Subject: Robots to load and unload our paint lines

Hello,

We paint plastic parts in our own plants, and people still lift the racks on and off at both ends of every line. We want a floor-standing six-axis robot arm for this, with a gripper for our racks. It handles and does not spray. We plan 300 a year. Our fitters keep them running and we pay for every repair.

The arm needs 2,000 mm reach and carries 10 kg, tool included. A rack is an open frame of 850 × 700 mm, up to 3 kg with its parts, and can only be held near one corner. We can give that corner any 3 mm sheet tab you like. Racks travel flat. The held corner is 600 to 1,500 mm above the floor and 1.2 to 1.6 m from the robot's vertical axis, and must return to within 1 mm. Other tools use the full 10 kg, centred up to 200 mm beyond the tool face and 150 mm off its axis. They fit ISO 9409-1-50-4-M6.

The robot serves conveyors all round, so it must swing through 300°, and make a half turn in 2 s. Its fixed part has 850 × 850 mm of floor. Everything together may weigh 400 kg.

It stands outside the explosion zone, but in solvent vapour and paint dust. Silicone is banned. We supply the control cabinet (three-phase 220 V servo outputs, 24 V, 5 V) and air at 6 bar.

A rack must stay held if power or air fails. Motors and belts must be changeable with the arm standing. If the control fails and an axis overruns at full speed, we accept the loss of small parts, not of a housing.

We aim at €14,000 each, without the cabinet.

Regards,
Head of plant engineering

# The design

**What the racks and tools ask**

Except at the twist, the largest static loads come from a 10 kg tool, centred 310 mm beyond the wrist centre and 150 mm off axis. That is a lever of √(310² + 150²) = 344 mm, or 33.8 N m at the wrist. A rack held by its corner has its centre 518 mm off the tool axis. Turned on edge, it would ask 3 × 9.81 × 0.518 = 15.2 N m of twist.

I count reach to the wrist centre. With 195 mm from waist to shoulder, a 900 mm lower arm, a 150 mm elbow offset and an 894 mm forearm, the stretched arm measures 1,806 mm from the shoulder.

The highest, farthest rack position sets the stand. The wrist is then 1,922 mm above the floor. With the base on the floor, the shoulder is at 440 mm and that point is 2,042 mm away, out of reach. A 470 mm pedestal brings it to 1,732 mm.

**Layout choices**

| Question | Chosen | Alternative | Why it loses |
|---|---|---|---|
| Elbow drive | on the elbow axis | at the shoulder, with a parallel link | saves 12.9 kg × 9.81 × 0.9 m = 114 N m at the shoulder, but adds a link and bearings to buy and maintain |
| Waist cables | through a hollow reducer, motor beside it | motor on the axis, cables outside | a loop of eight lines would sweep round the base through 330° |
| Lower arm | aluminium | iron | about 20 kg becomes 53 kg; the extra 146 N m would leave the shoulder 1,078 − 927 − 146 = 5 N m, too little for castings that come out heavier |
| Rack clamp | spring shuts, air opens | air shuts | a torn hose would release the rack |

**Six drives against their loads**

All motors are bought AC servos with brakes and absolute encoders. Rated torque is motor torque × ratio × efficiency (0.8 cycloidal, 0.7 strain wave), limited by the reducer. For the shoulder, 9.8 × 161 × 0.8 gives 1,262 N m, so the reducer's own 1,078 is the limit. Its peak is held at 2,600 N m by a limit of 2,600 / 161 / 0.8 = 20 N m on the motor, set in the controller. The waist and wrist motors need such limits too, 24.7 N m at the waist.

| Axis | Motor, reducer | Static need, N m | Rated / peak, N m |
|---|---|---|---|
| Waist | 2 kW, spur stage and hollow cycloidal, 121.6:1 | acceleration only | 900 / 2,400 |
| Shoulder | 3 kW, cycloidal 161:1 | 927 (estimate) | 1,078 / 2,600 |
| Elbow | 1 kW, cycloidal 121:1 | 274 (estimate) | 310 / 920 |
| Roll | 400 W, belt, strain wave 80:1 | 33.8 plus the tilting body | 63 / 137 |
| Bend | 200 W, belt, strain wave 100:1 | 33.8 plus the tilting body | 40 / 82 |
| Twist | 100 W, strain wave 100:1 | 15.2 plus the gripper | 22 / 54 |

Outstretched, the arm has about 150 kg m² about the waist (estimate). At 900 N m it gains 6 rad/s². A half turn at 148°/s then takes 1.22 + 0.43 = 1.65 s.

The waist's spur stage lies before the reducer, which divides its backlash. Of 0.2 mm between the teeth at 86 mm radius, 0.2 / 86 / 36.75 × 2,000 = 0.13 mm remains at full reach.

The cycloidal reducers' own bearings carry the first three joints, so the lower arm hangs on one side. Roll and bend each get a second, floating bearing.

**Stops meant to fail cheaply**

- **Waist:** a Ø32 pin of 42CrMo4 meets a rubber buffer. Peak torque puts 2,400 / 0.213 = 11 kN on it, and without the motor's limit 3 × 9.5 × 121.6 × 0.8 / 0.213 = 13 kN.
- **Shoulder:** a pin with a Ø24 nose runs between two iron lugs inside the turret. It sees 2,600 / 0.145 = 18 kN, and is drawn out from outside. If the motor's limit fails with the control, its full 3 × 9.8 = 29.4 N m brings 29.4 × 161 × 0.8 / 0.145 = 26 kN, still below the 52 kN at which the pin yields.
- **Elbow:** rubber buffers on the lower arm meet a lug on the housing and the horn of a 25 mm stop ring, clamped under the reducer's 16 case bolts.

A hard blow bends the shoulder's pin. The waist's pin drops out over a pocket in the base at −80°.

**Holding a rack by one corner**

The customer's tab gets three keyholes. They slide under three headed pins, which hold the rack down in any attitude. The clamp jaw's nose then passes through the tab into the sole, so the rack can't slide back. The spring presses with about 125 N, and 190 N when open. A 25 mm cylinder with a 10 mm rod gives 412 mm² × 0.6 MPa = 247 N to open it.

**Materials and processes at 300 a year**

The price aim favours sand castings: patterns are cheap against dies, and grease rooms and cable ways are cored in. It also favours shared pieces. One motor cowl serves two axes, one hub cover both ends of the lower arm, and one wrist cover both cheeks.

| Pieces | Material | Process and what it asks |
|---|---|---|
| Base, turret | ductile iron | sand-cast, milled; 7 mm general wall, 3 mm stock on machined faces |
| Lower arm, elbow, forearm, wrist; motor, hub and wrist covers | A356 | sand-cast, milled; draft, and ribs in lower arm and elbow where reducers are bolted on; the elbow housing is heat-treated to T6 before milling |
| Pedestal | S235, doors DC01 | laser-cut, bent, welded; three foot seats milled afterwards in one plane |
| Waist gears | 16MnCr5 | turned, hobbed, hardened, ground |
| Stop pins | 42CrMo4 | turned, hardened to 32 HRC: tough, so they bend |
| Spindle, trunnion, waist sleeve, tool flange, jaw | C45 | turned; the waist sleeve's seal land hardened and ground |
| Gripper plate, stem, sole | 6061-T6 | laser-cut or sawn, TIG-welded; flange fit machined after welding |
| Waist liner, coil hub | PA12 | printed, no tooling |
| Roll sleeve | acetal | turned |

Iron stays near the waist axis, where its weight costs the drives little. Reducers, motors, support bearings, belts, cylinder and valve are bought.

**Cables, air and grease**

Cables hang in loops inside the pedestal and rise through a 44 mm liner. At least 1.1 m lies free, so 165° twists them by 150° a metre at most; the cable is rated for 180. The arm's harness runs inside the lower arm to a connector block in the elbow. The wrist cables continue through the hollow roll drive. Its 175° over about 0.76 m make 230° a metre, so these must be ordered with a higher rating. A coiled, plug-in harness crosses the bend. From the waist up, the air hose runs outside, where it is easy to check.

The first three axes have separate grease chambers. Motor screws there sit in blind holes, so they can't leak. Shaft seals and O-rings are fluororubber.

**Assembly and repair**

1. Fit the waist reducer to the turret, bolt the base to it, and set both on the pedestal.
2. Add motors 1 and 2, their covers and the lower arm.
3. Build elbow and wrist on the bench, then bolt them on.
4. Pull in the harness, fill the grease through the plugs in the turret's side and under the hub covers, close them, mount the gripper and set each axis at its zero notches.

Motors 1 and 2 come out under their cowls, 3 and 4 under the elbow dome, and 5 under a wrist cover. Motor 6 comes out through the nose of the tilting body. The wrist cables unplug at the elbow, so a new roll belt slips over them. The lower arm must be propped before motor 2 comes out, and the forearm before motor 3, because the brake leaves with the motor. A forgotten prop lets the arm fall, so a yellow plate on the shoulder's cowl and one on the elbow dome, glued on once these are shut, call for it, and for a short release of the brake to show that it bears, before any screw is undone; the tool comes off before wrist motors or belts.

**Check against the brief**

| Target | Verdict |
|---|---|
| 2,000 mm reach | met at the wrist centre, with the shoulder at its limit, 2° above level: 195 + 900 × cos 2° + √(894² + 150²) = 2,001 mm, if the machined lengths fall short by less than 0.9 mm in all; 2,111 mm at the tool face; an 890 mm forearm would miss by 3 mm |
| 10 kg at 200 / 150 mm | met by calculation in the bend's worst attitude: the tilting body, about 4 kg centred 25 mm out (estimate), adds 4 × 9.81 × 0.025 = 1.0 N m, and 33.8 + 1.0 = 34.8 N m stands against 40 rated. The 80:1 reducer of that size would be a quarter faster, but bears only 34. The shoulder's 151 N m and the elbow's 310 − 274 = 36 N m to spare are estimates, to be tested |
| Rack positions | met; the far high one needs 100° of bend, and the gripper allows 105° |
| Return within 1 mm | to be tested |
| 300° swing | met, 330° |
| Half turn in 2 s | 1.65 s by calculation, to be tested |
| 850 × 850 mm | met, 744 × 720 mm with sockets, without cable plugs; these have 106 mm left and need side outlets |
| 400 kg | 319 kg estimated; castings may bring it to about 347 kg; to be weighed |
| ISO tool face, 220 V, 24 V, 5 V, 6 bar | met: four M6 on a 50 mm circle, 31.5 mm recess; motors take 220 V, brakes and valve 24 V, encoders 5 V; 6 bar gives 247 N against the spring's 190 |
| Solvent, dust, no silicone | not shown: ketones and esters, common in paints, swell fluororubber and NBR, so the customer must name the solvents and the seals be soaked in them; the NBR gaskets, plugs and buffers are spares to watch; against dust, motor cowls and hub covers still need gaskets, and the 3 mm gap between base and pedestal a sealing strip; the flange sealant is ordered silicone-free, as grease, cables and air parts must be |
| Rack held without power or air | met by the spring and the normally closed valve: 125 N keeps the jaw's nose 6 mm deep in the sole |
| Motors and belts changed with the arm standing | met by layout; times to be tested |
| Overrun costs small parts only | missed at the waist (see below); shoulder and elbow to be tested, once it is worked out whether the castings bear the 52 kN × 0.145 m = 7.5 kN m at which the shoulder's pin yields; missed at the wrist, which has no stops: the gripper can strike the fork beyond 108° of bend, which needs a replaceable stop between 100° and 108° |
| €14,000 | not costed; sand castings, shared covers and the absence of a balancer serve it, but quotes are needed before release |

Known trade-offs:

- Without a balancer, the shoulder holds the whole arm, and long cycles at full reach must still run slower; by how much has to be worked out from the customer's cycle. A 121:1 reducer, rated at 945 N m, would leave an estimated 18 N m out there, which castings 2 kg heavier at the elbow would use up: 2 × 9.81 × 0.9 = 18 N m. As castings may add 28 kg in all, the reducer is 161:1, a quarter slower at 111°/s. That leaves 1,078 − 927 = 151 N m, or 17 kg at the elbow; the arm's castings must be weighed.
- The waist's peak torque brings the elbow housing to an estimated 80 MPa. As cast it would yield at about 90, so it is heat-treated to T6, for about 165. The waist's pin bears some 50 kN, which means 50 / 11 × 80 = 364 MPa here, so that stop must slide away below 165 / 80 × 11 = 22.7 kN. Against a drive that still pushes, it catches the arm's ½ × 150 × 2.58² = 500 J in 500 / (22,700 × 0.213 − 2,770) = 0.24 rad, or 14°; from the stop at 167.5° to the cables' 1.1 × 180 = 198° it has 30°, to be tested.
- The turret's thick shoulder flange may hide a shrink hole, so the first castings should be sectioned.
- Some edges between milled and cast faces need deburring by hand.

The model that follows has neither the sliding stop at the waist nor the stop at the bend yet. To do next:

1. Work out a waist stop that holds against the drive's 13 kN, slides below 22.7 kN and ends within the cables' 30°, and check the treated housing for fatigue.
2. Work out a replaceable bend stop that acts between 100° and 108°, from the blow of a 10 kg tool at 178°/s.

Both hold up the release.

design.py (build123d, millimetres) builds the pieces and their assembly, and ends with product, the parts list, where each made piece names the folder of its shop programs. Its other words: bodies: what moves as one, the first standing still; joins: how the copies of a body hold; joints: a tree, each at 0 in the pose drawn; stops: copies that meet at the end of a range; couples: gears, screws, belts and cables; springs: their two ends; cables: drawn only; order: each copy with the way it comes from, and how far; show: about six seconds of the product at work; stands: false if it is held, hung or bolted down; mounted: what a wall, door or bench holds; yearly: how many are made in a year; spec: the ratings, loads, sizes and flows of such a product; drives: what moves each axis; tools: tool points with their payload. Part 1 of 5:

FILE: design.py
"""Six-axis handling arm for a paint line: 2000 mm reach, 10 kg, on its pedestal, with a rack gripper."""

import functools
import math
from bisect import bisect
from itertools import accumulate
from typing import NamedTuple

from build123d import *


# ---------------------------------------------------------------- skeleton
# Each link is drawn with X forward, Y to the robot's left and Z up.
PEDESTAL_H = 470
SHOULDER_X, SHOULDER_Z = 195, 440  # axis 2 from the middle of the foot
ARM = 900  # axis 2 to axis 3
OFFSET = 150  # axis 3 to axis 4
FOREARM = 894  # axis 3 to the wrist centre, along axis 4
FLANGE_X = 110  # wrist centre to the tool face
ARM_Y = -105  # the lower arm's inner face
SWING, LEAN, DROOP = 32, 39, 30.5
SHOULDER_RANGE, ELBOW_RANGE, OVERRUN = (-60, 88), (-88, 60), 3  # from upright and from square; the stops lie so far past each end

# ---------------------------------------------------------------- shop sizes
STOCK = 3  # on cast faces that are machined
DRAFT = 1.5
LEAD = 0.5  # lead-in chamfers
PLAY = 0.04  # off a spigot in its H7 seat
GRIP = 0.02  # off an N7 seat that holds a bearing's outer ring in aluminium
SNUG = 0.01  # on a k5 journal
SLIDE = 0.02  # off a g6 journal
FLOAT = 1  # between a support bearing's sliding ring and its shoulder
MARK = 5  # the width of the zero notches, and of the blade that lines them up
TIGHT = 0.03  # off a through hole that holds a dowel
GASKET = 1
PITCH = {3: 0.5, 4: 0.7, 5: 0.8, 6: 1, 8: 1.25, 10: 1.5, 12: 1.75, 16: 2, 22: 1.5}
CLEAR = {3: 3.4, 4: 4.5, 5: 5.5, 6: 6.6, 8: 9, 10: 11, 12: 13.5, 16: 17.5}
HEAD = {3: 5.5, 4: 7, 5: 8.5, 6: 10, 8: 13, 10: 16, 12: 18, 16: 24}  # ISO 4762
WASHER = {10: (10.5, 20, 2), 12: (13, 24, 2.5), 16: (17, 30, 3)}  # ISO 7089
FINE = 1.25  # the pitch of the clamp's rod
BUTTON = {4: (7.6, 2.2), 5: (9.5, 2.75), 6: (10.5, 3.3)}  # ISO 7380
HEX_KEY = {3: 2.5, 4: 3, 5: 4, 6: 5, 8: 6, 10: 8, 12: 10, 16: 14}
CORD, GROOVE_W, GROOVE_H = 2, 2.8, 1.6  # O-rings and their face grooves
X, Y, Z = Vector(1, 0, 0), Vector(0, 1, 0), Vector(0, 0, 1)
UP = (Align.CENTER, Align.CENTER, Align.MIN)
DOWN = (Align.CENTER, Align.CENTER, Align.MAX)
SIDE = Plane.XZ  # a link seen from its side: (X, Z), heights toward the right


def ring(pcd, count, start=None):
    """Spots on a bolt circle; by default the X axis lies between two of them."""
    turns = [math.radians((180 / count if start is None else start) + 360 * k / count) for k in range(count)]
    return [(pcd / 2 * math.cos(t), pcd / 2 * math.sin(t)) for t in turns]


def polar(radius, *angles):
    return [(radius * math.cos(math.radians(a)), radius * math.sin(math.radians(a))) for a in angles]


def corners(x, y, at=(0, 0)):
    return [(at[0] + x, at[1] - y), (at[0] + x, at[1] + y), (at[0] - x, at[1] + y), (at[0] - x, at[1] - y)]


def oblong(length, width, r, at=(0, 0)):
    """A rounded rectangle, as the circles of its corners."""
    return [(x, y, r) for x, y in corners(length / 2 - r, width / 2 - r, at)]


def swung(circles, angle, about=(0, 0)):
    """Circles turned by an angle, and moved to the axis that they turn about."""
    (c, s), = polar(1, angle)
    return [(about[0] + c * x - s * y, about[1] + s * x + c * y, r) for x, y, r in circles]


def mirrored(circles):
    return [(x, -y, r) for x, y, r in circles[::-1]]


def disc(d, at=(0, 0)):
    return [(*at, d / 2)]


def on(origin, normal, x_dir=None):
    return Plane(origin, x_dir or (Y if abs(normal.X) == 1 else X), normal)


def flipped(plane):
    return Plane(plane.origin, plane.x_dir, -plane.z_dir)


# ---------------------------------------------------------------- bought drives: catalogue sizes
class Servo(NamedTuple):
    """Flange face at z = 0, shaft toward +Z, key and sockets toward +X."""
    name: str
    frame: float
    pilot: float
    pilot_h: float
    pcd: float
    bolt: int
    flange: float
    stator: float
    brake: float
    encoder: float
    shaft: float
    shaft_l: float
    key: float
    end_screw: int
    socket: float  # how far the sockets reach from the axis
    socket_y: float
    grams: int

    @property
    def flats(self):
        return min(self.frame, self.pcd - HEAD[self.bolt] - 1.5)

    @property
    def socket_z(self):
        return -self.stator - self.brake - self.encoder / 2


class Cycloid(NamedTuple):
    """Output face at z = 0, the rest toward -Z; the case's flange lies between z = -face and z = -seat."""
    name: str
    d: float
    body: float
    carrier: float
    length: float
    face: float
    seat: float
    case_bolts: tuple  # circle, count, thread
    out_bolts: tuple
    bore: float
    grams: int


class Wave(NamedTuple):
    """A strain-wave unit, laid out like the cycloidal ones."""
    name: str
    d: float
    body: float
    output: float
    length: float
    face: float
    seat: float
    case_bolts: tuple
    out_bolts: tuple
    bore: float
    hub: float
    grams: int
    bearing: tuple = ()  # a belt-driven input runs in two of these
    bearing_z: tuple = ()


class Plug(NamedTuple):
    """A round plug that is screwed into a large motor's socket through a port in the cowl."""
    y: float
    z: float  # from the motor's flange
    thread: float
    pitch: float
    barrel: float
    length: float
    port: float


BRAKED = "24 V holding brake of {} N m and 17-bit absolute encoder"
IN_GREASE = f"FKM oil seal on its shaft, {BRAKED}"
MOTOR_1 = Servo(f"AC servo motor 130 frame 220 V 2 kW 9.5 N m at 2000 rpm, 3000 rpm at most, with {IN_GREASE.format(16)}", 130, 110, 5, 145, 8, 12, 150, 42, 30, 22, 55, 6, 8, 60, 11, 9500)
MOTOR_2 = Servo(f"AC servo motor 130 frame 220 V 3 kW 3000 rpm 9.8 N m with {IN_GREASE.format(16)}", 130, 110, 5, 145, 8, 12, 165, 42, 30, 22, 55, 6, 8, 60, 11, 11800)
MOTOR_3 = Servo(f"AC servo motor 80 frame 220 V 1 kW 3000 rpm 3.2 N m with {IN_GREASE.format(4)}", 80, 70, 3, 90, 6, 8, 95, 32, 23, 19, 35, 6, 6, 40, 9, 3600)
MOTOR_4 = Servo(f"AC servo motor 60 frame 220 V 400 W 3000 rpm 1.27 N m with {BRAKED.format(1.5)}", 60, 50, 3, 70, 5, 7, 88, 30, 22, 14, 25, 5, 0, 30, 7, 1700)
MOTOR_5 = Servo(f"AC servo motor 60 frame 220 V 200 W 3000 rpm 0.64 N m with {BRAKED.format(1.5)}", 60, 50, 3, 70, 5, 7, 66, 30, 22, 14, 25, 5, 0, 30, 7, 1300)
MOTOR_6 = Servo(f"AC servo motor 40 frame 220 V 100 W 0.32 N m at 3000 rpm, 6000 rpm at most, with 150 mm leads and keyed plugs, {IN_GREASE.format(0.35)}", 40, 30, 2.5, 46, 4, 5, 54, 26, 16, 8, 20, 3, 3, 27, 5, 650)
GEAR_1 = Cycloid("hollow cycloidal reducer 100C, 36.75:1, 980 N m", 250, 200, 160, 74, 38, 60, (228, 14, 10), (126, 9, 12), 58, 19500)
GEAR_2 = Cycloid("cycloidal reducer 110E, 161:1, 1078 N m", 244, 190, 156, 68, 32, 54, (220, 16, 10), (124, 12, 12), 42, 17400)
GEAR_3 = Cycloid("cycloidal reducer 40E, 121:1, 412 N m", 190, 145, 116, 64, 30, 50, (170, 16, 8), (88, 8, 10), 34, 9300)
GEAR_4 = Wave("hollow strain wave reducer size 25, 80:1, 63 N m, sealed, with crossed roller bearing and input shaft in two 6808", 110, 86, 70, 44, 20, 32, (100, 12, 4), (52, 8, 6), 26, 40, 2000, (40, 52, 7), (-82, -51))
GEAR_5 = Wave("strain wave reducer size 20, 100:1, 40 N m, sealed, with crossed roller bearing and input shaft in two 6802", 90, 70, 52, 35, 27, 35, (81, 8, 4), (32, 8, 5), 0, 14, 1000, (15, 24, 5), (-37, -15.5))
GEAR_6 = Wave("strain wave reducer size 17, 100:1, 24 N m, with crossed roller bearing", 80, 62, 46, 35, 22, 32, (71, 8, 4), (22, 6, 4), 8, 18, 560)
POWER_PLUG, ENCODER_PLUG, SOCKET_R, SOCKET_DEPTH = Plug(15, 214, 24, 1.5, 28, 50, 36), Plug(-23, 218, 12, 1, 16, 40, 22), 66, 10
MOTOR_THREAD = {6: 11.5, 8: 15}  # how deep the seats of motors 1 to 3 are tapped: blind, for grease stands behind them
RECESS = 3  # how deep an output sits in its link
DOWEL, DOWEL_L = 8, 10  # a diamond pin clocks each cycloidal carrier, which its pilot centres; head and shank are equally long
BEARING_6814, BEARING_6818, BEARING_6813 = (70, 90, 10), (90, 115, 13), (65, 85, 10)
SLEEVE_SEAL, ROLL_SEAL, BEND_SEAL = (54, 68, 8), (90, 115, 9), (65, 78, 7)
MODULE, WHEEL_TEETH, PINION_TEETH, BACKLASH = 2, 86, 26, 0.1  # waist spur stage
PULLEY_TEETH, PULLEY_D, PULLEY_W, PULLEY_RIM = 32, 49.8, 11, 2  # HTD 5M
TOOTH_DEPTH, TOOTH_ROOT, TOOTH_TIP, TOOTH_FLANK = 2.16, 1.56, 0.5, 7  # the groove of ISO 13050 H5M: depth, two radii, and the flanks' flare
BELT_W, BELT_T = 9, 1.7
ROLL_CENTRES, BEND_CENTRES = 100, 120  # belts 360-5M and 400-5M
TWIN = 11  # the two harness cables lie this far to each side in grommets and clamps
GROMMET_D, GROMMET_WALL = 46, 7
# Each cable's place across the base's comb, and its diameter
LANES = {"waist power": (-52, 12), "shoulder power": (-35, 12), "arm power": (-TWIN, 14), "arm encoders": (TWIN, 11),
         "shoulder encoder": (31, 6), "waist encoder": (42, 6), "gripper signals": (52, 4), "air": (62, 8)}
# And its place in the gland on the turret, which keeps it off the liner's wall
SPOTS = {"waist power": (-14, 5), "shoulder power": (9, 12), "arm power": (-9, -11), "arm encoders": (8, -12),
         "shoulder encoder": (-1, 4), "waist encoder": (-6, 16), "gripper signals": (8, 0), "air": (17, -2)}
# Between comb and sleeve the cables hang in the pedestal, loop within loop
LOOPS = ["waist power", "waist encoder", "shoulder encoder", "arm power", "shoulder power", "gripper signals", "arm encoders", "air"]
LOOP_DEPTH, LOOP_STEP, LOOP_R = 325, 17, 90

# ---------------------------------------------------------------- pedestal
PEDESTAL_X, PEDESTAL_W, PEDESTAL_D = -30, 550, 720
TOP_T, SHELL_T, FLOOR_T, DOOR_T = 20, 5, 10, 1.5
SEAT_DEPTH = 2  # the three seats for the robot's feet, milled in one plane after welding
SHELL_H = PEDESTAL_H + SEAT_DEPTH - TOP_T - FLOOR_T
DOOR_W, DOOR_H, DOOR_Z = 410, 360, 205
DOOR_SCREWS = corners(DOOR_W / 2 - 12, DOOR_H / 2 - 12)
ANCHORS = corners(150, 320) + corners(235, 160)  # M16 floor anchors

# ---------------------------------------------------------------- base
IRON_WALL, BOSS_D = 7, 14  # bosses for M5 are slim enough to freeze with the wall
SKIRT_R, COLLAR_R, COLLAR_Z, WELL_R = 255, 166, 110, 138
DECK_Z, DECK_UNDER = 80, 58  # where the waist carrier stands
FOOT_R, FOOT_ANGLES, FOOT_H = 268, (0, 111, -111), 30
FEET = polar(FOOT_R, *FOOT_ANGLES)
FOOT_OUTLINE = [(FOOT_R + 17, -28, 20), (FOOT_R + 17, 28, 20), (220, 40, 20), (220, -40, 20)]
SKIRT_GAP = 5  # under skirt and box: the base stands on its three feet alone
FOOT_DOWELS = polar(FOOT_R + 14, 106.5, -106.5)  # a round and a diamond pin
FOOT_DOWEL_D, FOOT_DOWEL_SHANK, FOOT_DOWEL_L = 16, 12, 14  # the head in the base and the shank in the pedestal are equally long
BOX_OUTLINE = [(-130, -178, 30), (-130, 178, 30), (-372, 158, 30), (-372, -158, 30)]
BOX_H, SWEEP_R = 165, 238
PANEL = on((-405, 0, 78), -X)  # the connector plate's seat
PANEL_W, PANEL_H, PANEL_T = 296, 120, 5
PANEL_SCREWS = corners(138, 51) + [(0, 51), (0, -51)]
POWER_AT, SIGNAL_AT, AIR_AT, EARTH_AT = (-64, 0), (54, 0), (108, 14), (108, -22)
POWER_SOCKET, SIGNAL_SOCKET = (113, 35), (53, 35)  # cut-outs of EN 175301-801 housings, sizes 24B and 6B
GUARD_SCREWS, GUARD_T = ring(304, 20), 10
STOP_R = 213
PIN_POCKET, PIN_POCKET_W, PIN_POCKET_Z = -80, 52, 46  # with the waist at this angle, its stop pin drops out through a pocket in the skirt
BUFFER_L, BUFFER_W, BUFFER_H, BUFFER_CAP = 60, 42, 22, 3  # a buffer is struck on its ends
BUFFER_LUG, BUFFER_SCREWS = (32, 28), [(-8, 0), (8, 0)]  # the cast lug inside it takes the blow, and the screws only hold its cap
BASE_PLUG = (7, 202)
SLEEVE_BORE, SLEEVE_L, SLEEVE_LAND, SLEEVE_PILOT, SLEEVE_COLLAR, SLEEVE_FLANGE = 48, 226, 22, 56, (62, 5), 4
LINER_D, LINER_BORE, LINER_SPAN = 47.4, 44, (-12, 237)  # from the deck's underside
DRAIN, DRAIN_D = polar(GEAR_1.out_bolts[0] / 2, 80), 8  # the waist's grease leaves under its reducer, between two carrier bolts
SLEEVE_SCREWS = ring(74, 4)
ROOF = on((0, 0, 140), -Z)  # bosses under the box's roof
BOARD_AT, BOARD_L, BOARD_W, BOARD_T = (-325, -45), 70, 100, 1.6
BOARD_SCREWS = corners(BOARD_L / 2 - 5, BOARD_W / 2 - 5)
BATTERY_AT, BATTERY_SCREWS = (-340, 75), [(0, -38), (0, 38)]
COMB, COMB_SCREWS = on((-190, 0, 44), -Z), [(0, -78), (0, 78)]
OVERHANG_X = -PEDESTAL_X - PEDESTAL_W / 2 - 1  # behind it the box hangs over the pedestal's edge, and has a cover underneath
BOX_COVER = [(OVERHANG_X - 6, -192, 6), (OVERHANG_X - 6, 192, 6), *BOX_OUTLINE[2:]]
BOX_COVER_T, BOX_COVER_SCREWS = 3, [(-262, -186), (-262, 186), (-385, 171), (-391, 0), (-385, -171)]

# ---------------------------------------------------------------- turret
BULGE_R, RING_R = 168, 178
TURRET_Z = DECK_Z + GEAR_1.seat
WAIST_OUT = on((0, 0, DECK_Z), -Z)
WAIST_MOTOR = on((-MODULE * (WHEEL_TEETH + PINION_TEETH) / 2, 0, 290), -Z, Y)
WHEEL_Z, WHEEL_W, WHEEL_BOLTS, WHEEL_PILOT = 240, 18, ring(96, 6), 112
WHEEL_BEARING_Z = 262
PINION_Z, PINION_W, PINION_L, PINION_WASHER = 234, 27, 50, (32, 5)
GLAND, GLAND_SIZE, GLAND_SCREWS = Plane.XY.offset(297), (56, 104, 16), [(0, -42), (0, 42)]
SHOULDER_OUT = on((SHOULDER_X, ARM_Y, SHOULDER_Z), -Y, -X)
SHOULDER_MOTOR = on((SHOULDER_X, 30, SHOULDER_Z), -Y, -X)
UPRIGHT = [(208, 214, 22), (SHOULDER_X, SHOULDER_Z, RING_R), (78, 250, 30)]
UPRIGHT_LEFT, UPRIGHT_RIGHT = 45, 97
EAR, TOP_PLUG, SIDE_PLUGS = (64, 584), (214, 0, 626), [(25, 236), (25, 208)]
WAIST_WELL, WELL_WALL = 188, 6  # the waist's grease room, which just passes the wheel; the wall of both grease rooms
LEVEL_PLUG, WAIST_BREATHER = on((-20, -157, 252), -Y), on((-20, -122, 281), Z)  # the waist's wheel dips 7 into the grease
SHOULDER_DRAIN, SHOULDER_OUTLET = on((188, 31, 324), Y), on((205, 35, 560), Y)
AIR_DOME = oblong(72, 70, 14, (208, 587))  # over the shoulder's grease, under its breather
BULGE_WINDOWS, DRUM_WINDOWS, CORE_WINDOW_R = (45, 135, 225, 315), (52, 140, 236, 312), 148  # the dry rooms' cores stand in these
TOE_Z, PIN_D, PIN_OUT = 178, 32, 65
PIN_SOCKET, PIN_SCREW_Z = 60, 40
STOP_Y, DRUM_LUG_Y = ARM_Y + 5, ARM_Y + 34  # how near the elbow's stops and the turret's come to the lower arm
COWL_L, COWL_FLANGE, COWL_WALL = 255, 164, 4.5
COWL_SCREWS = corners(73, 73)

# ---------------------------------------------------------------- lower arm: X along it, Z outward from its inner face
ALLOY_WALL = 8
ARM_PARTING = 42
ARM_ROWS = [(x, -half, half, 2, deep, (3.4, 5), ARM_PARTING) for x, half, deep in
            [(-152, 152, 118), (10, 152, 118), (140, 128, 116), (250, 121, 112), (500, 108, 105), (700, 101, 100), (800, 108, 100), (890, 118, 102), (ARM + 118, 118, 102)]]
HUBS = [(0, GEAR_2, 124), (ARM, GEAR_3, 108)]  # place, reducer, height of the cover's seat
HUB_WALL, HUB_OPENING, HUB_COVER_D, HUB_COVER_H = 22, 160, 196, 20
HUB_SCREWS = ring(180, 6)
WINDOWS, WINDOW = [432, 620], (70, 50, 16)
BUFFER_X, BUFFER_Y = (221, 720), 52
ARM_BUFFERS = [(x, y) for x in BUFFER_X for y in (-BUFFER_Y, BUFFER_Y)]
# The shoulder's stop pin goes through the arm from outside; its nose, in a rubber sleeve, runs between two lugs inside the turret's drum
ARM_PIN_R, ARM_PIN_ANGLE, ARM_PIN_TOP = 145, 33, 118
ARM_PIN, = polar(ARM_PIN_R, ARM_PIN_ANGLE)
ARM_PIN_HEAD, ARM_PIN_SHANK, ARM_PIN_NOSE, STOP_SLEEVE = (50, 20), (36, 34), (24, 46), (34, 24)  # diameters, and the lengths that bear or stand out
STOP_COVER, STOP_COVER_T, STOP_COVER_SCREWS = [(35, 0, 8), (0, 0, 30), (-35, 0, 8), (0, 0, 30)], 3, [(-35, 0), (35, 0)]
ARM_RIBS, RIB_T, LONG_RIB_T = [BUFFER_X[0], 350, 526, BUFFER_X[1]], 7, 10
HUB_RIBS = [(75, 110, 145, 180, 215, 250, 285), (0, 50, 100, 260, 310)]  # their angles round the shoulder and the elbow
ARM_MARKS = [180, ARM - 110]
CLAMP_Z, CLAMP_H = 78, 22
HOSE_CLIP = on((343, -120, ARM_PARTING), -Y)
CLIP_SCREWS = [(-20, 0), (20, 0)]
HOSE_LANE, SIGNAL_LANE = -3, 5.5  # across the clip
ELBOW_BIGHT = 140  # how far hose and cable bow outward between clip and valve: the slack for the elbow's whole range

# ---------------------------------------------------------------- elbow
ELBOW_OUTLINE = [(36, -66, 70), (90, 250, 63), (-148, 254, 62), (-174, 135, 62), (-88, -68, 62)]
ELBOW_LEFT, ELBOW_RIGHT = 140, 72
LOBE_ROOT, LOBE_Y = [(-14, -82, 40), (-10, 108, 36), (-164, 38, 44), (-132, -66, 50)], 172
LOBE_TOP = [(-42, -56, 22), (-58, 36, 22), (-150, 22, 22), (-128, -48, 22)]
SEAM_X, RIM_W, DOME_WALL, FRONT_X = 48, 14, 5, 195
DOME_SCREWS = [(-38, 320), (60, 318), (146, 230), (146, 130), (146, 20), (127, -120), (40, -141), (-38, -142), (-79, 274)]  # (Y, Z)
SEAM_LUG, DOME_BOSS, NOSE_BOSS = oblong(56, 24, 6, (SEAM_X, 158)), disc(20, (19, -96)), disc(22, (94, 58))  # on the left side
DRUM = [(46, -100, 6), (46, 100, 6), (0, 0, 106)]
DRUM_RIBS, DRUM_RIB_T, DRUM_RIB_SWEEP = (-90, 15, 90), 10, 24  # their heights, their thickness at the parting, and the radius in which they leave the drum
ELBOW_OUT = on((0, ARM_Y, 0), -Y, Z)
ELBOW_MOTOR = on((0, -22, 0), -Y, Z)
ROLL_OUT = on((FRONT_X + GEAR_4.seat, 0, OFFSET), X, -Z)
ROLL_MOTOR = on((111, 0, OFFSET + ROLL_CENTRES), X, -Z)
PLATE_T, PLATE_SCREWS = 8, corners(8, 39)  # the belt motors' plates
HARNESS_PORT = on((92, -96, 190), -Y, Z)
ELBOW_STOP_T, ELBOW_STOP_RING = 25, 10  # its horn, and its ring under the reducer's case bolts
JUNCTION = on((-3, -22, 76), Y)
JUNCTION_SIZE, JUNCTION_SCREWS = (54, 26, 40), [(-32, 0), (32, 0)]
ELBOW_PLUG = on((150, 120, 142), Y)
DRUM_PLUG = on((0, ELBOW_MOTOR.origin.Y, -56), Y)
VALVE_TILT = 30
VALVE = Plane((162, 0, 5), X.rotate(Axis.Y, -VALVE_TILT), -Z.rotate(Axis.Y, -VALVE_TILT))
VALVE_SCREWS = [(-20, 0), (20, 0)]

# ---------------------------------------------------------------- forearm
CONE_L, CONE_SCREWS, CONE_FLANGE = 132, ring(172, 8), 10
SPINDLE_L, SPINDLE_BORE, SPINDLE_WEB, SPINDLE_SCREWS = 108, 66, 14, ring(78, 8)
TUBE_X, TUBE_R, FLARE_R, TUBE_FLANGE = FRONT_X + CONE_L + 2, 52, 80, 14
FORK_X = -165  # its back, from the wrist centre
TUBE_L = FOREARM + FORK_X - TUBE_X
FORK_PILOT, FORK_SCREWS, FORK_DOWEL = 100, polar(69, 45, 75, 105, 135, 225, 255, 285, 315), [(0, 68)]
ROLL_SLEEVE_L = 112

# ---------------------------------------------------------------- wrist
CHEEK_IN, CHEEK_OUT = 44, 65
FORK_ROWS = [(x, -high, high, -80, 80, n, 0) for x, high, n in [(FORK_X - STOCK, 80, 2.1), (-138, 80, 3.6), (-90, 82, 4.5), (-10, 87, 5), (96, 87, 5)]]
BEND_RANGE, TILT_R, TILT_HALF, TILT_FRONT = 122.5, 62, 41, 54
BEND_OUT = on((0, RECESS - TILT_HALF, 0), Y, -X)
BEND_MOTOR = on((-BEND_CENTRES, -CHEEK_OUT, 0), -Y, -X)
WRIST_COVER = [(6, 0, 77), (-140, 40, 23), (-140, -40, 23)]
WRIST_COVER_H, WRIST_COVER_WALL, WRIST_COVER_SEAT = 31, 3.5, 8
WRIST_COVER_SCREWS = [(x, s * y) for x, y in [(52, 47), (-66, 60), (-147, 50)] for s in (1, -1)]
TRUNNION_PILOT, TRUNNION_BORE, TRUNNION_L, TRUNNION_SCREWS = 46, 30, 27, ring(55, 6)
TRUNNION_PLAY = 0.4  # round its pilot: it finds its place in its bearing before its screws are drawn
TWIST_BLOCK, TWIST_BLOCK_SIZE, TWIST_BLOCK_SCREWS = on((-76, CHEEK_OUT, 0), Y, Z), (36, 24, 22), [(-23, 0), (23, 0)]  # under the left cover
# From there axis 6's flex harness is coiled round a hub on the trunnion, which carries a second connector for the motor's own leads
COIL_HUB, COIL_HUB_H, COIL_FLOOR, COIL_FLOOR_T, COIL_CABLE, COIL_LEVELS = 56, 23, 116, 6, 5, (9, 15)
COIL_BEND = 15.5  # the channel in the hub that grips the harness
LEAD_BLOCK, LEAD_BLOCK_SIZE, LEAD_BLOCK_SCREWS = on((-11, 0, COIL_FLOOR_T), Z, Y), (22, 14, 14), [(-16, 0), (16, 0)]
HUB_SPOTS = [(LEAD_BLOCK.origin.X, y) for y, _ in LEAD_BLOCK_SCREWS]
TILT_ROOM, TILT_MOUTH = 29, 60
TWIST_MOTOR = on((TILT_FRONT - RECESS, 0, 0), X)
TWIST_OUT = on((TILT_FRONT + PLATE_T + GEAR_6.seat, 0, 0), X)
FLANGE_D, FLANGE_RECESS, FLANGE_BOLTS, FLANGE_DOWEL = 63, 31.5, ring(50, 4), [(25, 0)]  # ISO 9409-1-50-4-M6
FLANGE_T = FLANGE_X - TWIST_OUT.origin.X
OUTPUT_DOWEL, FLANGE_PLUG, FLANGE_SEAL = [(-18.5, 0)], 10, 9  # between the flange and its reducer

# ---------------------------------------------------------------- gripper: Z down from the tool face
GRIP_T, STEM, STEM_WALL, STEM_L, SOLE_T = 12, 60, 4, 300, 8
STROKE, RESERVE = 50, 3  # the jaw meets the rack before the piston meets its end
OPENING = STROKE - RESERVE
CYLINDER_X, CYLINDER_L, CYLINDER_NUT, ROD_D, ROD_OUT, ROD_NUT = 51, 69.5 + STROKE, 8, 10, 50, 5  # ISO 6432, bore 25
JAW_H, JAW_STEM, JAW_FOOT, RACK_T = 93, 22, 12, 3
JAW_NOSE, JAW_NOSE_L, NOSE_HOLE = 12, 9, 12.5  # it goes through the rack into the sole
COLLAR_D, COLLAR_H, COLLAR_WEB, COLLAR_PIN = 36, 10, 3.5, (5, 30)  # the spring's seat on the jaw
SPRING_WIRE, SPRING_D, SPRING_COILS, SPRING_FREE = 3, 29, 30, 260  # 125 N on the rack, 190 N with the jaw open
SOLE_Z = GRIP_T + STEM_L
# Three headed pins hold the rack down by its keyholes in any attitude, and the jaw's nose keeps it from sliding off them; seen from above
RACK_PINS, KEYHOLE = [(88, -28), (88, 28), (228, 120)], 16
RACK_PIN_D, RACK_PIN_SEAT, RACK_PIN_NECK, RACK_PIN_HEAD = 12, 2, RACK_T + 0.5, (20, 4)

# ---------------------------------------------------------------- where each link stands
BASE = Pos(0, 0, PEDESTAL_H) * Rot(0, 0, 180)
TURRET = BASE * Rot(0, 0, SWING)
LOWER = TURRET * Pos(SHOULDER_X, 0, SHOULDER_Z) * Rot(0, -LEAN, 0)
LOWER_ARM = LOWER * on((0, ARM_Y, 0), -Y).location
ELBOW = LOWER * Pos(ARM, 0, 0) * Rot(0, LEAN + DROOP, 0)
FORE = ELBOW * Pos(0, 0, OFFSET)
WRIST = FORE * Pos(FOREARM, 0, 0)
TILT = WRIST * Rot(0, 90 - DROOP, 0)
TOOL = TILT * on((FLANGE_X, 0, 0), X, -Z).location * Rot(0, 0, SWING)


# ================================================================ sketches and bodies that many pieces use
def hull(circles, inset=0):
    """The face that a string encloses round circles (x, y, r), listed anticlockwise."""
    if len(circles) == 1:
        return Face(Wire.make_circle(circles[0][2] - inset, Plane(circles[0][:2])))
    ways = [math.atan2(b[1] - a[1], b[0] - a[0]) - math.acos((a[2] - b[2]) / math.dist(a[:2], b[:2])) for a, b in zip(circles, circles[1:] + circles[:1])]
    rim = lambda c, t: Vector(c[0] + (c[2] - inset) * math.cos(t), c[1] + (c[2] - inset) * math.sin(t))
    edges = []
    for k, c in enumerate(circles):
        turn = (ways[k] - ways[k - 1]) % math.tau
        edges.append(Edge.make_three_point_arc(rim(c, ways[k - 1]), rim(c, ways[k - 1] + turn / 2), rim(c, ways[k])))
        edges.append(Edge.make_line(rim(c, ways[k]), rim(circles[(k + 1) % len(circles)], ways[k])))
    return Face(Wire(edges))


def chamfered(points):
    """Corners (a, b), or (a, b, r): a fillet of r, or, if r is negative, a chamfer, which is worked out here."""
    out = []
    for before, p, after in zip(points[-1:] + points[:-1], points, points[1:] + points[:1]):
        if len(p) > 2 and p[2] < 0:
            out += [tuple(p[i] - p[2] * (q[i] - p[i]) / math.dist(p[:2], q[:2]) for i in (0, 1)) for q in (before, after)]
        else:
            out.append(p)
    return out


def polygon(points):
    points = chamfered(points)
    face = Face(Wire.make_polygon([p[:2] for p in points]))
    for a, b, r in (p for p in points if len(p) > 2):
        face = face.fillet_2d(r, [face.vertices().sort_by_distance((a, b, 0))[0]])
    return face


def half_section(profile):
    """A profile of (radius, height), ready to be revolved about Z."""
    return Plane.XZ * polygon(profile)


def turned(profile, at=Plane.XY):
    return at * Solid.revolve(half_section(profile), 360, Axis.Z)


def prism(face, low, high, at=Plane.XY):
    return at * Solid.extrude(face.moved(Pos(0, 0, low)), (0, 0, high - low))


def pad(circles, low, high, edge=0, draft=DRAFT, inset=0, at=Plane.XY):
    """A drafted boss from its outline at low to its top at high, which may lie below; the top's edge is rounded."""
    with BuildPart() as boss:
        extrude(hull(circles, inset).moved(Pos(0, 0, low)), amount=abs(high - low), dir=(0, 0, high - low), taper=draft)
        if edge:
            fillet(boss.faces().sort_by(Axis.Z)[-1 if high > low else 0].edges(), edge)
    return at * boss.solid()


def lump(circles, left, right, edges=(0, 0), inset=0, draft=DRAFT):
    """A side outline drawn out to the left and to the right, with draft from the parting at Y = 0."""
    halves = [pad(circles, 0, way * (far - inset), edge and max(edge - inset, 2), draft, inset, SIDE) for way, far, edge in zip((-1, 1), (left, right), edges)]
    return halves[0].fuse(halves[1])


def across(x0, x1):
    """All that lies between two planes across X."""
    return Solid.make_box(x1 - x0, 2000, 2000, Plane((x0, -1000, -1000)))


def section(x, y0, y1, z0, z1, n, mid, slope):
    """The outline across X at x: y0 to y1 wide at height mid, z0 to z1 high; n is 2 for an ellipse and 6 for nearly a square."""
    y, half, edges = (y0 + y1) / 2, (y1 - y0) / 2, []
    for high, power in zip((z1 - mid, z0 - mid), n):
        lean = min(slope * abs(high), 0.6 * half)
        turns = [k * math.pi / 400 for k in range(401)]
        rise = [abs(math.sin(t)) ** (2 / power) if 0 < k < 400 else 0 for k, t in enumerate(turns)]
        fine = [Vector(x, y + (half - lean * r) * math.copysign(abs(math.cos(t)) ** (2 / power), math.cos(t)), mid + high * r) for t, r in zip(turns, rise)]
        run = [0, *accumulate((b - a).length for a, b in zip(fine, fine[1:]))]
        spots = [(bisect(run, s := run[-1] * k / 12) - 1, s) for k in range(1, 12)]
        points = [fine[0], *(fine[i] + (fine[i + 1] - fine[i]) * ((s - run[i]) / (run[i + 1] - run[i])) for i, s in spots), fine[-1]]
        ways = [Vector(0, -lean, way * high).normalized() * (run[-1] / 12) for way in (1, -1)]
        edges.append(Edge.make_spline(points, ways, parameters=list(range(13)), scale=False))
    return Wire(edges)


def barrel(row, depth):
    """Rows that close an end as a barrel about Z."""
    x, y0, y1, z0, z1, n, mid = row
    y, out = (y0 + y1) / 2, []
    for f in (0.12, 0.2, 0.3, 0.4, 0.5, 0.6, 0.7, 0.8, 0.87, 0.93, 0.97, 0.99, 1):
        fz = 1 - (1 - f) ** 4 * 1.3
        out.append((x + depth * (1 - math.sqrt(1 - f * f)), y + (y0 - y) * f, y + (y1 - y) * f, mid + (z0 - mid) * fz, mid + (z1 - mid) * fz, n, mid))
    return out


def even(rows):
    """Rows at even steps, on curves that pass through the given ones and never overshoot them."""
    flat = [(*r[:5], *(r[5] if isinstance(r[5], tuple) else (r[5], r[5])), r[6]) for r in rows]
    steps = [math.hypot(b[0] - a[0], max(abs(v - u) for u, v in zip(a[1:5], b[1:5]))) for a, b in zip(flat, flat[1:])]
    rates = [[(v - u) / h for u, v in zip(a, b)] for a, b, h in zip(flat, flat[1:], steps)]
    slopes = [rates[0], *([2 * p * q / (p + q) if p * q > 0 else 0 for p, q in zip(a, b)] for a, b in zip(rates, rates[1:])), rates[-1]]
    out, count = [], min(max(round(sum(steps) / 15), 14), 48)
    for i in range(count):
        s, k = i * sum(steps) / (count - 1), 0
        while k < len(steps) - 1 and s > steps[k]:
            s, k = s - steps[k], k + 1
        t, h = s / steps[k], steps[k]
        r = [(1 + 2 * t) * (1 - t) ** 2 * a + t * (1 - t) ** 2 * h * p + t * t * (3 - 2 * t) * b + t * t * (t - 1) * h * q for a, b, p, q in zip(flat[k], flat[k + 1], slopes[k], slopes[k + 1])]
        out.append((*r[:5], (r[5], r[6]), r[7]))
    return out


def flowing(rows, wall=0, start=0, end=0, at=Plane.XY):
    """A smooth body along X through rows (x, y0, y1, z0, z1, n, parting); start and end are the radii of barrels that close it. With wall: the room inside."""
    if wall:
        near = lambda k: (rows[max(k - 1, 0)], rows[min(k + 1, len(rows) - 1)])
        slope = lambda k, i: (near(k)[1][i] - near(k)[0][i]) / (near(k)[1][0] - near(k)[0][0])
        rows = [(r[0], *(r[i] + wall * math.hypot(1, slope(k, i)) * (1 if i % 2 else -1) for i in range(1, 5)), *r[5:]) for k, r in enumerate(rows)]
    for way, radius in ((1, start), (-1, end)):
        if radius:
            first, *rest = rows[::way]
            rows = (barrel((first[0] + way * wall, *first[1:]), way * (radius - wall)) + rest)[::way]
    rows = even(rows)
    pairs = [(rows[max(k - 1, 0)], rows[min(k + 1, len(rows) - 1)]) for k in range(len(rows))]
    steep = [min(math.hypot(1, max(abs(b[1] - a[1]), abs(b[2] - a[2])) / (b[0] - a[0])), 4) for a, b in pairs]
    return Solid.make_loft([at * section(*r, math.tan(math.radians(DRAFT)) * s) for r, s in zip(rows, steep)])


# ================================================================ machined features; each plane's normal points out of the metal
class Flat(NamedTuple):
    """A face milled on the plane, within an outline; band: only so wide a strip along the outline; free: nothing stands round it."""
    name: str
    at: Plane
    outline: list
    stock: float = STOCK + 1
    band: float = 0
    free: bool = False

    def swarf(self):
        return [prism(hull(self.outline), 0, self.stock, self.at)]


class Bore(NamedTuple):
    """A round seat below the plane; cored: the diameter that is open before; fit: H7, with a lead-in."""
    name: str
    at: Plane
    d: float
    depth: float
    cored: float = 0
    fit: bool = True

    def swarf(self):
        r = self.d / 2
        mouth = [(r, -LEAD), (r + LEAD, 0)] if self.fit else [(r, 0)]
        return [turned([(0, -self.depth), (r, -self.depth), *mouth, (0, 0)], self.at)]


class Spigot(NamedTuple):
    """A round pilot that is left standing on the plane when the face round it is milled, out to a diameter."""
    name: str
    at: Plane
    d: float
    height: float
    outer: float

    def swarf(self):
        r, h = self.d / 2, self.height
        return [turned([(r, 0), (self.outer / 2, 0), (self.outer / 2, h), (r - LEAD, h), (r, h - LEAD)], self.at)]


class Holes(NamedTuple):
    """Holes below the plane: "drill", "tap", "ream", or "seat" for a flat floor under a screw's head; over: metal that stands above the plane."""
    name: str
    at: Plane
    spots: list
    d: float
    depth: float
    kind: str = "drill"
    over: float = 0
    pitch: float = 0  # if it isn't the coarse one

    def swarf(self):
        return [Solid.make_cylinder(self.d / 2, self.depth + self.over, Plane(self.at.from_local_coords((x, y, -self.depth)), z_dir=self.at.z_dir)) for x, y in self.spots]


class BackFace(NamedTuple):
    """The far side of an inner flange, reached through its bore with a disc cutter."""
    name: str
    at: Plane
    d: float
    depth: float
    width: float = 5

    def swarf(self):
        return [prism(hull(disc(self.d)), -self.depth - self.width, -self.depth, self.at)]


class Notch(NamedTuple):
    """A zero mark below the plane, from a round end at its origin along its X. Each axis has a pair, which line up at its zero"""
    name: str
    at: Plane
    length: float
    depth: float

    def outline(self):
        return [(self.length, 0, MARK / 2), (0, 0, MARK / 2)]

    def swarf(self):
        return [prism(hull(self.outline()), -self.depth, STOCK, self.at)]


def machine(cuts):
    """Takes the features off the part that is being built."""
    for cut in cuts:
        add(cut.swarf(), mode=Mode.SUBTRACT)


def bolts(pattern):
    return ring(*pattern[:2])


def motor_seat(name, at, motor, wall, cored):
    return [Bore(f"{name} pilot", at, motor.pilot, wall, cored), Holes(f"{name} screws", at, ring(motor.pcd, 4), motor.bolt, MOTOR_THREAD[motor.bolt], "tap")]


def case_seat(name, at, gear, depth, thread):
    return [Bore(f"{name} pilot", at, gear.body, depth, gear.body - 2 * STOCK), Holes(f"{name} screws", at, bolts(gear.case_bolts), gear.case_bolts[2], thread, "tap")]


def patterned(centres, spots):
    return [(a + x, b + y) for a, b in centres for x, y in spots]


# ================================================================ castings: skin, less the cored room, less the machined features
@functools.cache
def buffer_lug():
    """A buffer's seat, at z = 0, and the lug that it is slipped over."""
    with BuildPart() as lug:
        add(pad(oblong(BUFFER_L + 8, BUFFER_W + 8, 14), -14, 0, 2, 3))
        add(pad(oblong(*BUFFER_LUG, 6), -2, BUFFER_H + STOCK))
        fillet(lug.edges(Select.NEW), 3)
    return lug.part


def lug_cuts(seat):
    top = seat.offset(BUFFER_H)
    return [Flat("buffer lug", top, oblong(BUFFER_LUG[0] + 10, BUFFER_LUG[1] + 10, 10)), Holes("buffer screws", top, BUFFER_SCREWS, 6, 11, "tap")]


# ---------------------------------------------------------------- base
BASE_BUFFER = on((-STOP_R, 0, COLLAR_Z), Z, Y)


def box_shape(inset):
    """The connector box, cleared where the turret sweeps over it."""
    box = pad(BOX_OUTLINE, -STOCK - inset, BOX_H - inset, 20 - inset, inset=inset)
    sweep = turned([(0, 103 - inset), (SWEEP_R + inset, 103 - inset, 4 + inset), (SWEEP_R + inset + 12, BOX_H + 5), (0, BOX_H + 5)])
    return box.cut(sweep, pad(oblong(200, 500, 5, (-58 - inset, 0)), BOX_H + 5, 96 - inset, draft=3))


def pin_pocket(wall):
    outline = swung([(STOP_R + 2, 0, PIN_POCKET_W / 2), (SKIRT_R + 30, 0, PIN_POCKET_W / 2 + 4)], PIN_POCKET)
    return pad(outline, COLLAR_Z + 5, PIN_POCKET_Z - wall, 5 + wall, 2, -wall)


@functools.cache
def base_skin():
    with BuildPart() as skin:
        revolve(half_section([(0, -STOCK), (SKIRT_R, -STOCK), (SKIRT_R - 3, 100, 26), (COLLAR_R, 107), (COLLAR_R - 1, COLLAR_Z + STOCK), (0, COLLAR_Z + STOCK)]))
        add(box_shape(0))
        add(pad(oblong(40, PANEL_W + 12, 6, (PANEL.origin.X + 14, 0)), -STOCK, 143, 3, 1))
        add(BASE_BUFFER * buffer_lug())
        for angle in FOOT_ANGLES:
            add(pad(FOOT_OUTLINE, -STOCK, FOOT_H + 3, 5).rotate(Axis.Z, angle))
            fillet(skin.edges(Select.NEW).filter_by_position(Axis.Z, 0, BOX_H), 10)
        for x, y in FEET:  # scallops for the spanner
            add(turned([(0, FOOT_H + 2), (36, FOOT_H + 2, 6), (42, BOX_H + 5), (0, BOX_H + 5)], Plane((x, y, 0))), mode=Mode.SUBTRACT)
        revolve(half_section([(0, DECK_Z + RECESS + STOCK), (98, DECK_Z + RECESS + STOCK), (100, 78), (WELL_R - 2, 78, 6), (WELL_R, 120), (0, 120)]), mode=Mode.SUBTRACT)
        add(pin_pocket(0), mode=Mode.SUBTRACT)
        add(prism(hull(disc(1000)).cut(*(hull(swung(FOOT_OUTLINE, angle), -1) for angle in FOOT_ANGLES)).face(), -10, SKIRT_GAP), mode=Mode.SUBTRACT)
    return skin.part


@functools.cache
def base_room():
    w, under = IRON_WALL, DECK_UNDER - STOCK
    with BuildPart() as room:
        revolve(half_section([(0, -10), (SKIRT_R - w - 7, -10), (SKIRT_R - w - 7, 8), (SKIRT_R - w, 18), (SKIRT_R - 3 - w, 100 - w, 19), (COLLAR_R + 10, 99), (COLLAR_R, 94),
                              (WELL_R + w, 94), (WELL_R + w - 1, 69, 12), (104, 69), (92, under), (0, under)]))
        add((box_shape(w) & across(-500, -WELL_R)).cut(prism(hull(disc(2 * WELL_R + 80)), -20, BOX_H)))
        add(prism(hull(oblong(PANEL_W - 40, PANEL_H - 36, 12)), -40, 10, PANEL))
        add(pad(disc(50), 40, 100, draft=0.5))
        add([pad(disc(2 * (42 + w), foot), -12, BOX_H, draft=0.2) for foot in FEET], mode=Mode.SUBTRACT)
        add(pin_pocket(w), mode=Mode.SUBTRACT)
        for angle in (*FOOT_ANGLES, 55, -55):  # ribs
            add(prism(polygon([(84, under + 2), (SKIRT_R, 22), (SKIRT_R, 110), (84, 110)]), -3, 3, SIDE).rotate(Axis.Z, angle), mode=Mode.SUBTRACT)
        bosses = patterned([BOARD_AT], BOARD_SCREWS) + patterned([BATTERY_AT], BATTERY_SCREWS)
        add([pad(disc(12, spot), -25, STOCK, draft=2, inset=-1, at=ROOF) for spot in bosses], mode=Mode.SUBTRACT)
        add(pad(oblong(80, 96, 8, (-STOP_R + 6, 0)), 110, 92), mode=Mode.SUBTRACT)
        add([pad(disc(BOSS_D + 2, (COMB.origin.X, y)), 105, COMB.origin.Z - STOCK) for _, y in COMB_SCREWS], mode=Mode.SUBTRACT)
        add([pad(disc(BOSS_D, spot), -12, 28, 4) for spot in BOX_COVER_SCREWS], mode=Mode.SUBTRACT)
        add(pad(disc(32, BASE_PLUG), 110, 88), mode=Mode.SUBTRACT)
    return room.part


BASE_UNDER, BASE_DECK, BASE_COLLAR = on((0, 0, 0), -Z), on((0, 0, DECK_UNDER), -Z), Plane.XY.offset(COLLAR_Z)
BOX_SEAT = BASE_UNDER.offset(-SKIRT_GAP - BOX_COVER_T)
BASE_CUTS = [
    Flat("box cover seat", BOX_SEAT, [(OVERHANG_X - 10, -200, 12), (OVERHANG_X - 10, 200, 12), (-394, 170, 22), (-394, -170, 22)], band=48),
    *(Flat("foot", BASE_UNDER, swung([(x, y, r + 12) for x, y, r in FOOT_OUTLINE], angle), 4 if angle else 7) for angle in FOOT_ANGLES),
    Flat("deck underside", BASE_DECK, disc(160)),
    Flat("board bosses", ROOF, oblong(BOARD_L + 10, BOARD_W + 10, 10, BOARD_AT), band=20),
    Flat("battery bosses", ROOF, oblong(24, 100, 10, BATTERY_AT)),
    *(Flat("comb post", COMB, disc(28, spot)) for spot in COMB_SCREWS),
    Holes("dowels", BASE_UNDER, FOOT_DOWELS, FOOT_DOWEL_D, FOOT_DOWEL_L + 2, "ream"),
    Bore("sleeve collar seat", BASE_DECK, SLEEVE_COLLAR[0] + 0.5, SLEEVE_COLLAR[1], 48, False),
    Holes("sleeve screws", BASE_DECK, SLEEVE_SCREWS, 4, 10, "tap"),
    Holes("grease drain", BASE_DECK, DRAIN, 12, 26, "tap"),
    Holes("board screws", ROOF, patterned([BOARD_AT], BOARD_SCREWS) + patterned([BATTERY_AT], BATTERY_SCREWS), 3, 8, "tap"),
    Holes("comb screws", COMB, COMB_SCREWS, 5, 11, "tap"),
    Holes("cover screws", BOX_SEAT, BOX_COVER_SCREWS, 5, 10, "tap"),
    Flat("collar", BASE_COLLAR, disc(2 * COLLAR_R + 8), band=36),
    *lug_cuts(BASE_BUFFER),
    Flat("deck", Plane.XY.offset(DECK_Z + RECESS), disc(210)),
    Bore("carrier seat", Plane.XY.offset(DECK_Z + RECESS), GEAR_1.carrier, RECESS, 48),
    Bore("sleeve pilot", Plane.XY.offset(DECK_Z), SLEEVE_PILOT, DECK_Z - DECK_UNDER, 48),
    Holes("carrier bolts", Plane.XY.offset(DECK_Z), bolts(GEAR_1.out_bolts), CLEAR[12], 24),
    Holes("carrier dowel", Plane.XY.offset(DECK_Z), polar(GEAR_1.out_bolts[0] / 2, 0), DOWEL, DOWEL_L + 1, "ream"),
    Holes("guard screws", BASE_COLLAR, GUARD_SCREWS, 6, 18, "tap"),
    *(Flat("foot bolt seat", Plane.XY.offset(FOOT_H), disc(34, foot)) for foot in FEET),
    *(Bore("foot bolt hole", Plane((*foot, FOOT_H)), 18, FOOT_H + 0.5, fit=False) for foot in FEET),
    Flat("plug seat", Plane.XY.offset(103), disc(26, BASE_PLUG), 5),
    Holes("plug", Plane.XY.offset(103), [BASE_PLUG], 12, 19, "tap"),
    Flat("panel seat", PANEL, oblong(PANEL_W + 30, 170, 26, (0, 5)), 7, 48),
    Holes("panel screws", PANEL, PANEL_SCREWS, 5, 10, "tap"),
]


def make_base():
    with BuildPart() as base:
        add(base_skin())
        add(base_room(), mode=Mode.SUBTRACT)
        machine(BASE_CUTS)
    return base.part


# ---------------------------------------------------------------- turret
SHOULDER_AXIS = on((SHOULDER_X, 0, SHOULDER_Z), Y)
MOTOR_RECESS = [(205, 262, 24), (SHOULDER_X, SHOULDER_Z, 148), (120, 290, 24)]
MOTOR_BLOCK = [(-120, 204, 16), (-40, 284, 12), (-186, 284, 12), (-180, 230, 22)]
BLOCK_BOSSES, BLOCK_RIB_TOPS = [(-140, 226, 11), (-170, 240, 11)], [(-104, 281, 5), (-138, 281, 5)]  # a slanted rib runs up from each boss
PIN_BOSS = oblong(54, 74, 10, (STOP_R, TOE_Z - STOCK + 37))
DRUM_LUG = [(x, STOP_SLEEVE[0] / 2 + y, 4) for x, y in [(132, 3.5), (176, 3.5), (160, 50), (118, 44)]]  # beside the shoulder's stop pin, with X through that pin
DRUM_LUGS = [swung(lug, 90 + ARM_PIN_ANGLE - end, (SHOULDER_X, SHOULDER_Z)) for lug, end in ((DRUM_LUG, SHOULDER_RANGE[0] - OVERRUN), (mirrored(DRUM_LUG), SHOULDER_RANGE[1] + OVERRUN))]


def core_window(angle, r, about=(0, 0)):
    return swung([(CORE_WINDOW_R, -20, r), (CORE_WINDOW_R, 20, r)], angle, about)

def waist_well(wall):
    """The waist's grease room, round the wheel and the pinion, with its ways to the plugs."""
    level = LEVEL_PLUG.origin
    with BuildPart() as well:
        add(prism(hull(disc(WAIST_WELL), -wall), TURRET_Z + 20, 340))
        add(prism(hull(disc(MOTOR_1.pilot - 2 * STOCK, (WAIST_MOTOR.origin.X, 0)), -wall), PINION_Z - 19 - wall, 340))
        add(prism(hull([(*spot, 9) for spot in SIDE_PLUGS], -wall), -BULGE_R, -40, SIDE))
        add(prism(hull([(level.X, level.Z + z, 10) for z in (0, 34)], -wall), 40, BULGE_R, SIDE))
    return well.part


def shoulder_well(wall):
    """The shoulder's grease room, behind its reducer, with its ways down to the drain and up to the air dome."""
    r, drain = GEAR_2.body / 2 - STOCK, SHOULDER_DRAIN.origin
    with BuildSketch() as outline:
        add(hull(disc(2 * r, (SHOULDER_X, SHOULDER_Z)), -wall))
        add(hull([(SHOULDER_X, SHOULDER_Z - r + 12, 9), (drain.X, drain.Z, 8)], -wall))
        add(hull([(SHOULDER_X, SHOULDER_Z + z, 9) for z in (r - 12, r + 40)], -wall))
        add(hull(AIR_DOME, -wall))
    return prism(outline.face(), -45, 47, SIDE)


@functools.cache
def turret_skin():
    with BuildPart() as skin:
        add(lump(UPRIGHT, UPRIGHT_LEFT, UPRIGHT_RIGHT, (9, 6)))
        low = TURRET_Z - STOCK
        bulge = revolve(half_section([(0, low), (132, low), (134, 146), (BULGE_R, 160, 28), (BULGE_R, 282, 55), (0, 296)]))
        fillet(skin.edges(Select.NEW), 10)
        add(pad(MOTOR_RECESS, -62, -SHOULDER_MOTOR.origin.Y - STOCK, 6, 12, -2.5, SIDE).cut(bulge), mode=Mode.SUBTRACT)
        add(lump(MOTOR_BLOCK, 88, 88, (6, 6)))
        fillet(skin.edges(Select.NEW), 8)
        add(lump([(64, 480, 29), (190, 588, 28), (*EAR, 29)], 16, 16, (5, 5)))  # lifting ear
        fillet(skin.edges(Select.NEW), 8)
        add(lump([(TOP_PLUG[0], 575, 36), (TOP_PLUG[0] + 26, TOP_PLUG[2] - 10, 14), (TOP_PLUG[0] - 26, TOP_PLUG[2] - 10, 14)], 28, 28, (6, 6)))
        add(lump(PIN_BOSS, 34, 34, (6, 6)))
        add(lump(disc(18, (SHOULDER_X + RING_R - 6, 420)), 34, 88, (3, 3)))  # the ledge across the drum's front
        add(pad(disc(32, (SHOULDER_OUTLET.origin.X, SHOULDER_OUTLET.origin.Z)), -28, -SHOULDER_OUTLET.origin.Y - STOCK, 2, 5, at=SIDE))
        add([pad([boss], -80, -122, 4, at=SIDE) for boss in BLOCK_BOSSES])
        add([pad([(x, z, 5), top], -80, -117, 3, at=SIDE) for (x, z, _), top in zip(BLOCK_BOSSES, BLOCK_RIB_TOPS)])
        add(prism(hull(oblong(*GLAND_SIZE[:2], 10)), -16, 0, GLAND))
        seat = GEAR_2.seat + ARM_Y - STOCK
        add(turned([(0, -110), (168, -110), (166.5, seat + 2, 8), (132, seat + 2), (130, seat), (0, seat)], SHOULDER_AXIS), mode=Mode.SUBTRACT)
        add([pad(lug, 46, -DRUM_LUG_Y, 2, at=SIDE) & turned([(0, -110), (168.5, -110), (171, -40), (0, -40)], SHOULDER_AXIS) for lug in DRUM_LUGS])
    return skin.part


@functools.cache
def turret_room():
    """Two close grease rooms; what lies round them is dry."""
    w, motor_x = IRON_WALL, WAIST_MOTOR.origin.X
    with BuildPart() as room:
        add(lump(UPRIGHT, 33, UPRIGHT_RIGHT, (12, 12), w) & Solid.make_box(400, 300, 200, Plane((58, -150, 218))))
        add(prism(hull(disc(2 * RING_R - 4)), -120, 60, SHOULDER_AXIS), mode=Mode.SUBTRACT)
        revolve(half_section([(0, 120), (GEAR_1.body / 2 - STOCK, 120), (GEAR_1.body / 2 - STOCK, 165), (124, 165, -3), (131, 152, -3), (BULGE_R - w, 165, 21), (BULGE_R - w, 282 - w, 48), (0, 296 - w)]))
        add(lump([(-120, 214, 14), (-70, 254, 14), (-177, 254, 14), (-177, 232, 16)], 80, 80, (10, 10)))
        add(turned([(0, WHEEL_BEARING_Z - STOCK), (52, WHEEL_BEARING_Z - STOCK), (55, 300), (0, 300)]), mode=Mode.SUBTRACT)
        add(prism(hull(oblong(156, 170, 10, (motor_x, 0))), 268, 300), mode=Mode.SUBTRACT)
        add(prism(hull([(*SIDE_PLUGS[0], 16), (*SIDE_PLUGS[1], 16)]), -BULGE_R, -146, SIDE), mode=Mode.SUBTRACT)
        add([prism(hull(disc(34)), -14, 20, plug) for plug in (LEVEL_PLUG, WAIST_BREATHER)], mode=Mode.SUBTRACT)
        add(waist_well(WELL_WALL).cut(waist_well(0)), mode=Mode.SUBTRACT)
        add([prism(hull(core_window(angle, 10)), TURRET_Z + 2, 180) for angle in BULGE_WINDOWS])
        add(prism(hull(disc(MOTOR_1.pilot - 2 * STOCK, (motor_x, 0))), 240, 305))
        add(prism(hull(disc(44)), 240, 305))
        add([prism(hull(disc(d - 2 * STOCK)), 240, WHEEL_BEARING_Z + depth - STOCK) for d, depth in ((82, BEARING_6814[2] + FLOAT), (SLEEVE_SEAL[1], BEARING_6814[2] + 2 + SLEEVE_SEAL[2]))])
        add(lump(PIN_BOSS, UPRIGHT_LEFT, 34, (0, 6)), mode=Mode.SUBTRACT)
        pilot = GEAR_2.body / 2 - STOCK
        drum = turned([(0, -62), (pilot, -62), (pilot, -26), (121, -26, -3), (130, -45, -3), (RING_R - 9, -45, -5), (RING_R - 8, 37, -3), (127, 37), (110, 16, -3), (90, 16), (84, 8), (0, 8)], SHOULDER_AXIS)
        add(drum.cut(pad(MOTOR_RECESS, -50, -26, 3, 12, -w - 1, SIDE), shoulder_well(WELL_WALL).cut(shoulder_well(0))))
        add([prism(hull(core_window(angle, 12, (SHOULDER_X, SHOULDER_Z))), 30, 64, SIDE) for angle in DRUM_WINDOWS])
        add(prism(hull(disc(MOTOR_2.pilot - 2 * STOCK)), 0, 42, SHOULDER_AXIS))
        add([prism(hull(disc(28)), -14, 0, plug) for plug in (SHOULDER_DRAIN, SHOULDER_OUTLET)], mode=Mode.SUBTRACT)
    return room.part


TURRET_UNDER, WAIST_PAD, SHOULDER_PAD = on((0, 0, TURRET_Z), -Z), flipped(WAIST_MOTOR), flipped(SHOULDER_MOTOR)
WHEEL_BOSS, TOE, SHOULDER_SEAT = on((0, 0, WHEEL_BEARING_Z), -Z), on((STOP_R, 0, TOE_Z), -Z), SHOULDER_OUT.offset(-GEAR_2.seat)
SIDE_PLUG_FACE = on((0, BULGE_R - 6, 0), Y, -X)
SIDE_PLUG_SPOTS = [(-x, z) for x, z in SIDE_PLUGS]
PIN_SCREW = on((STOP_R, PIN_D / 2 + 18, TOE_Z + PIN_SCREW_Z), Y)
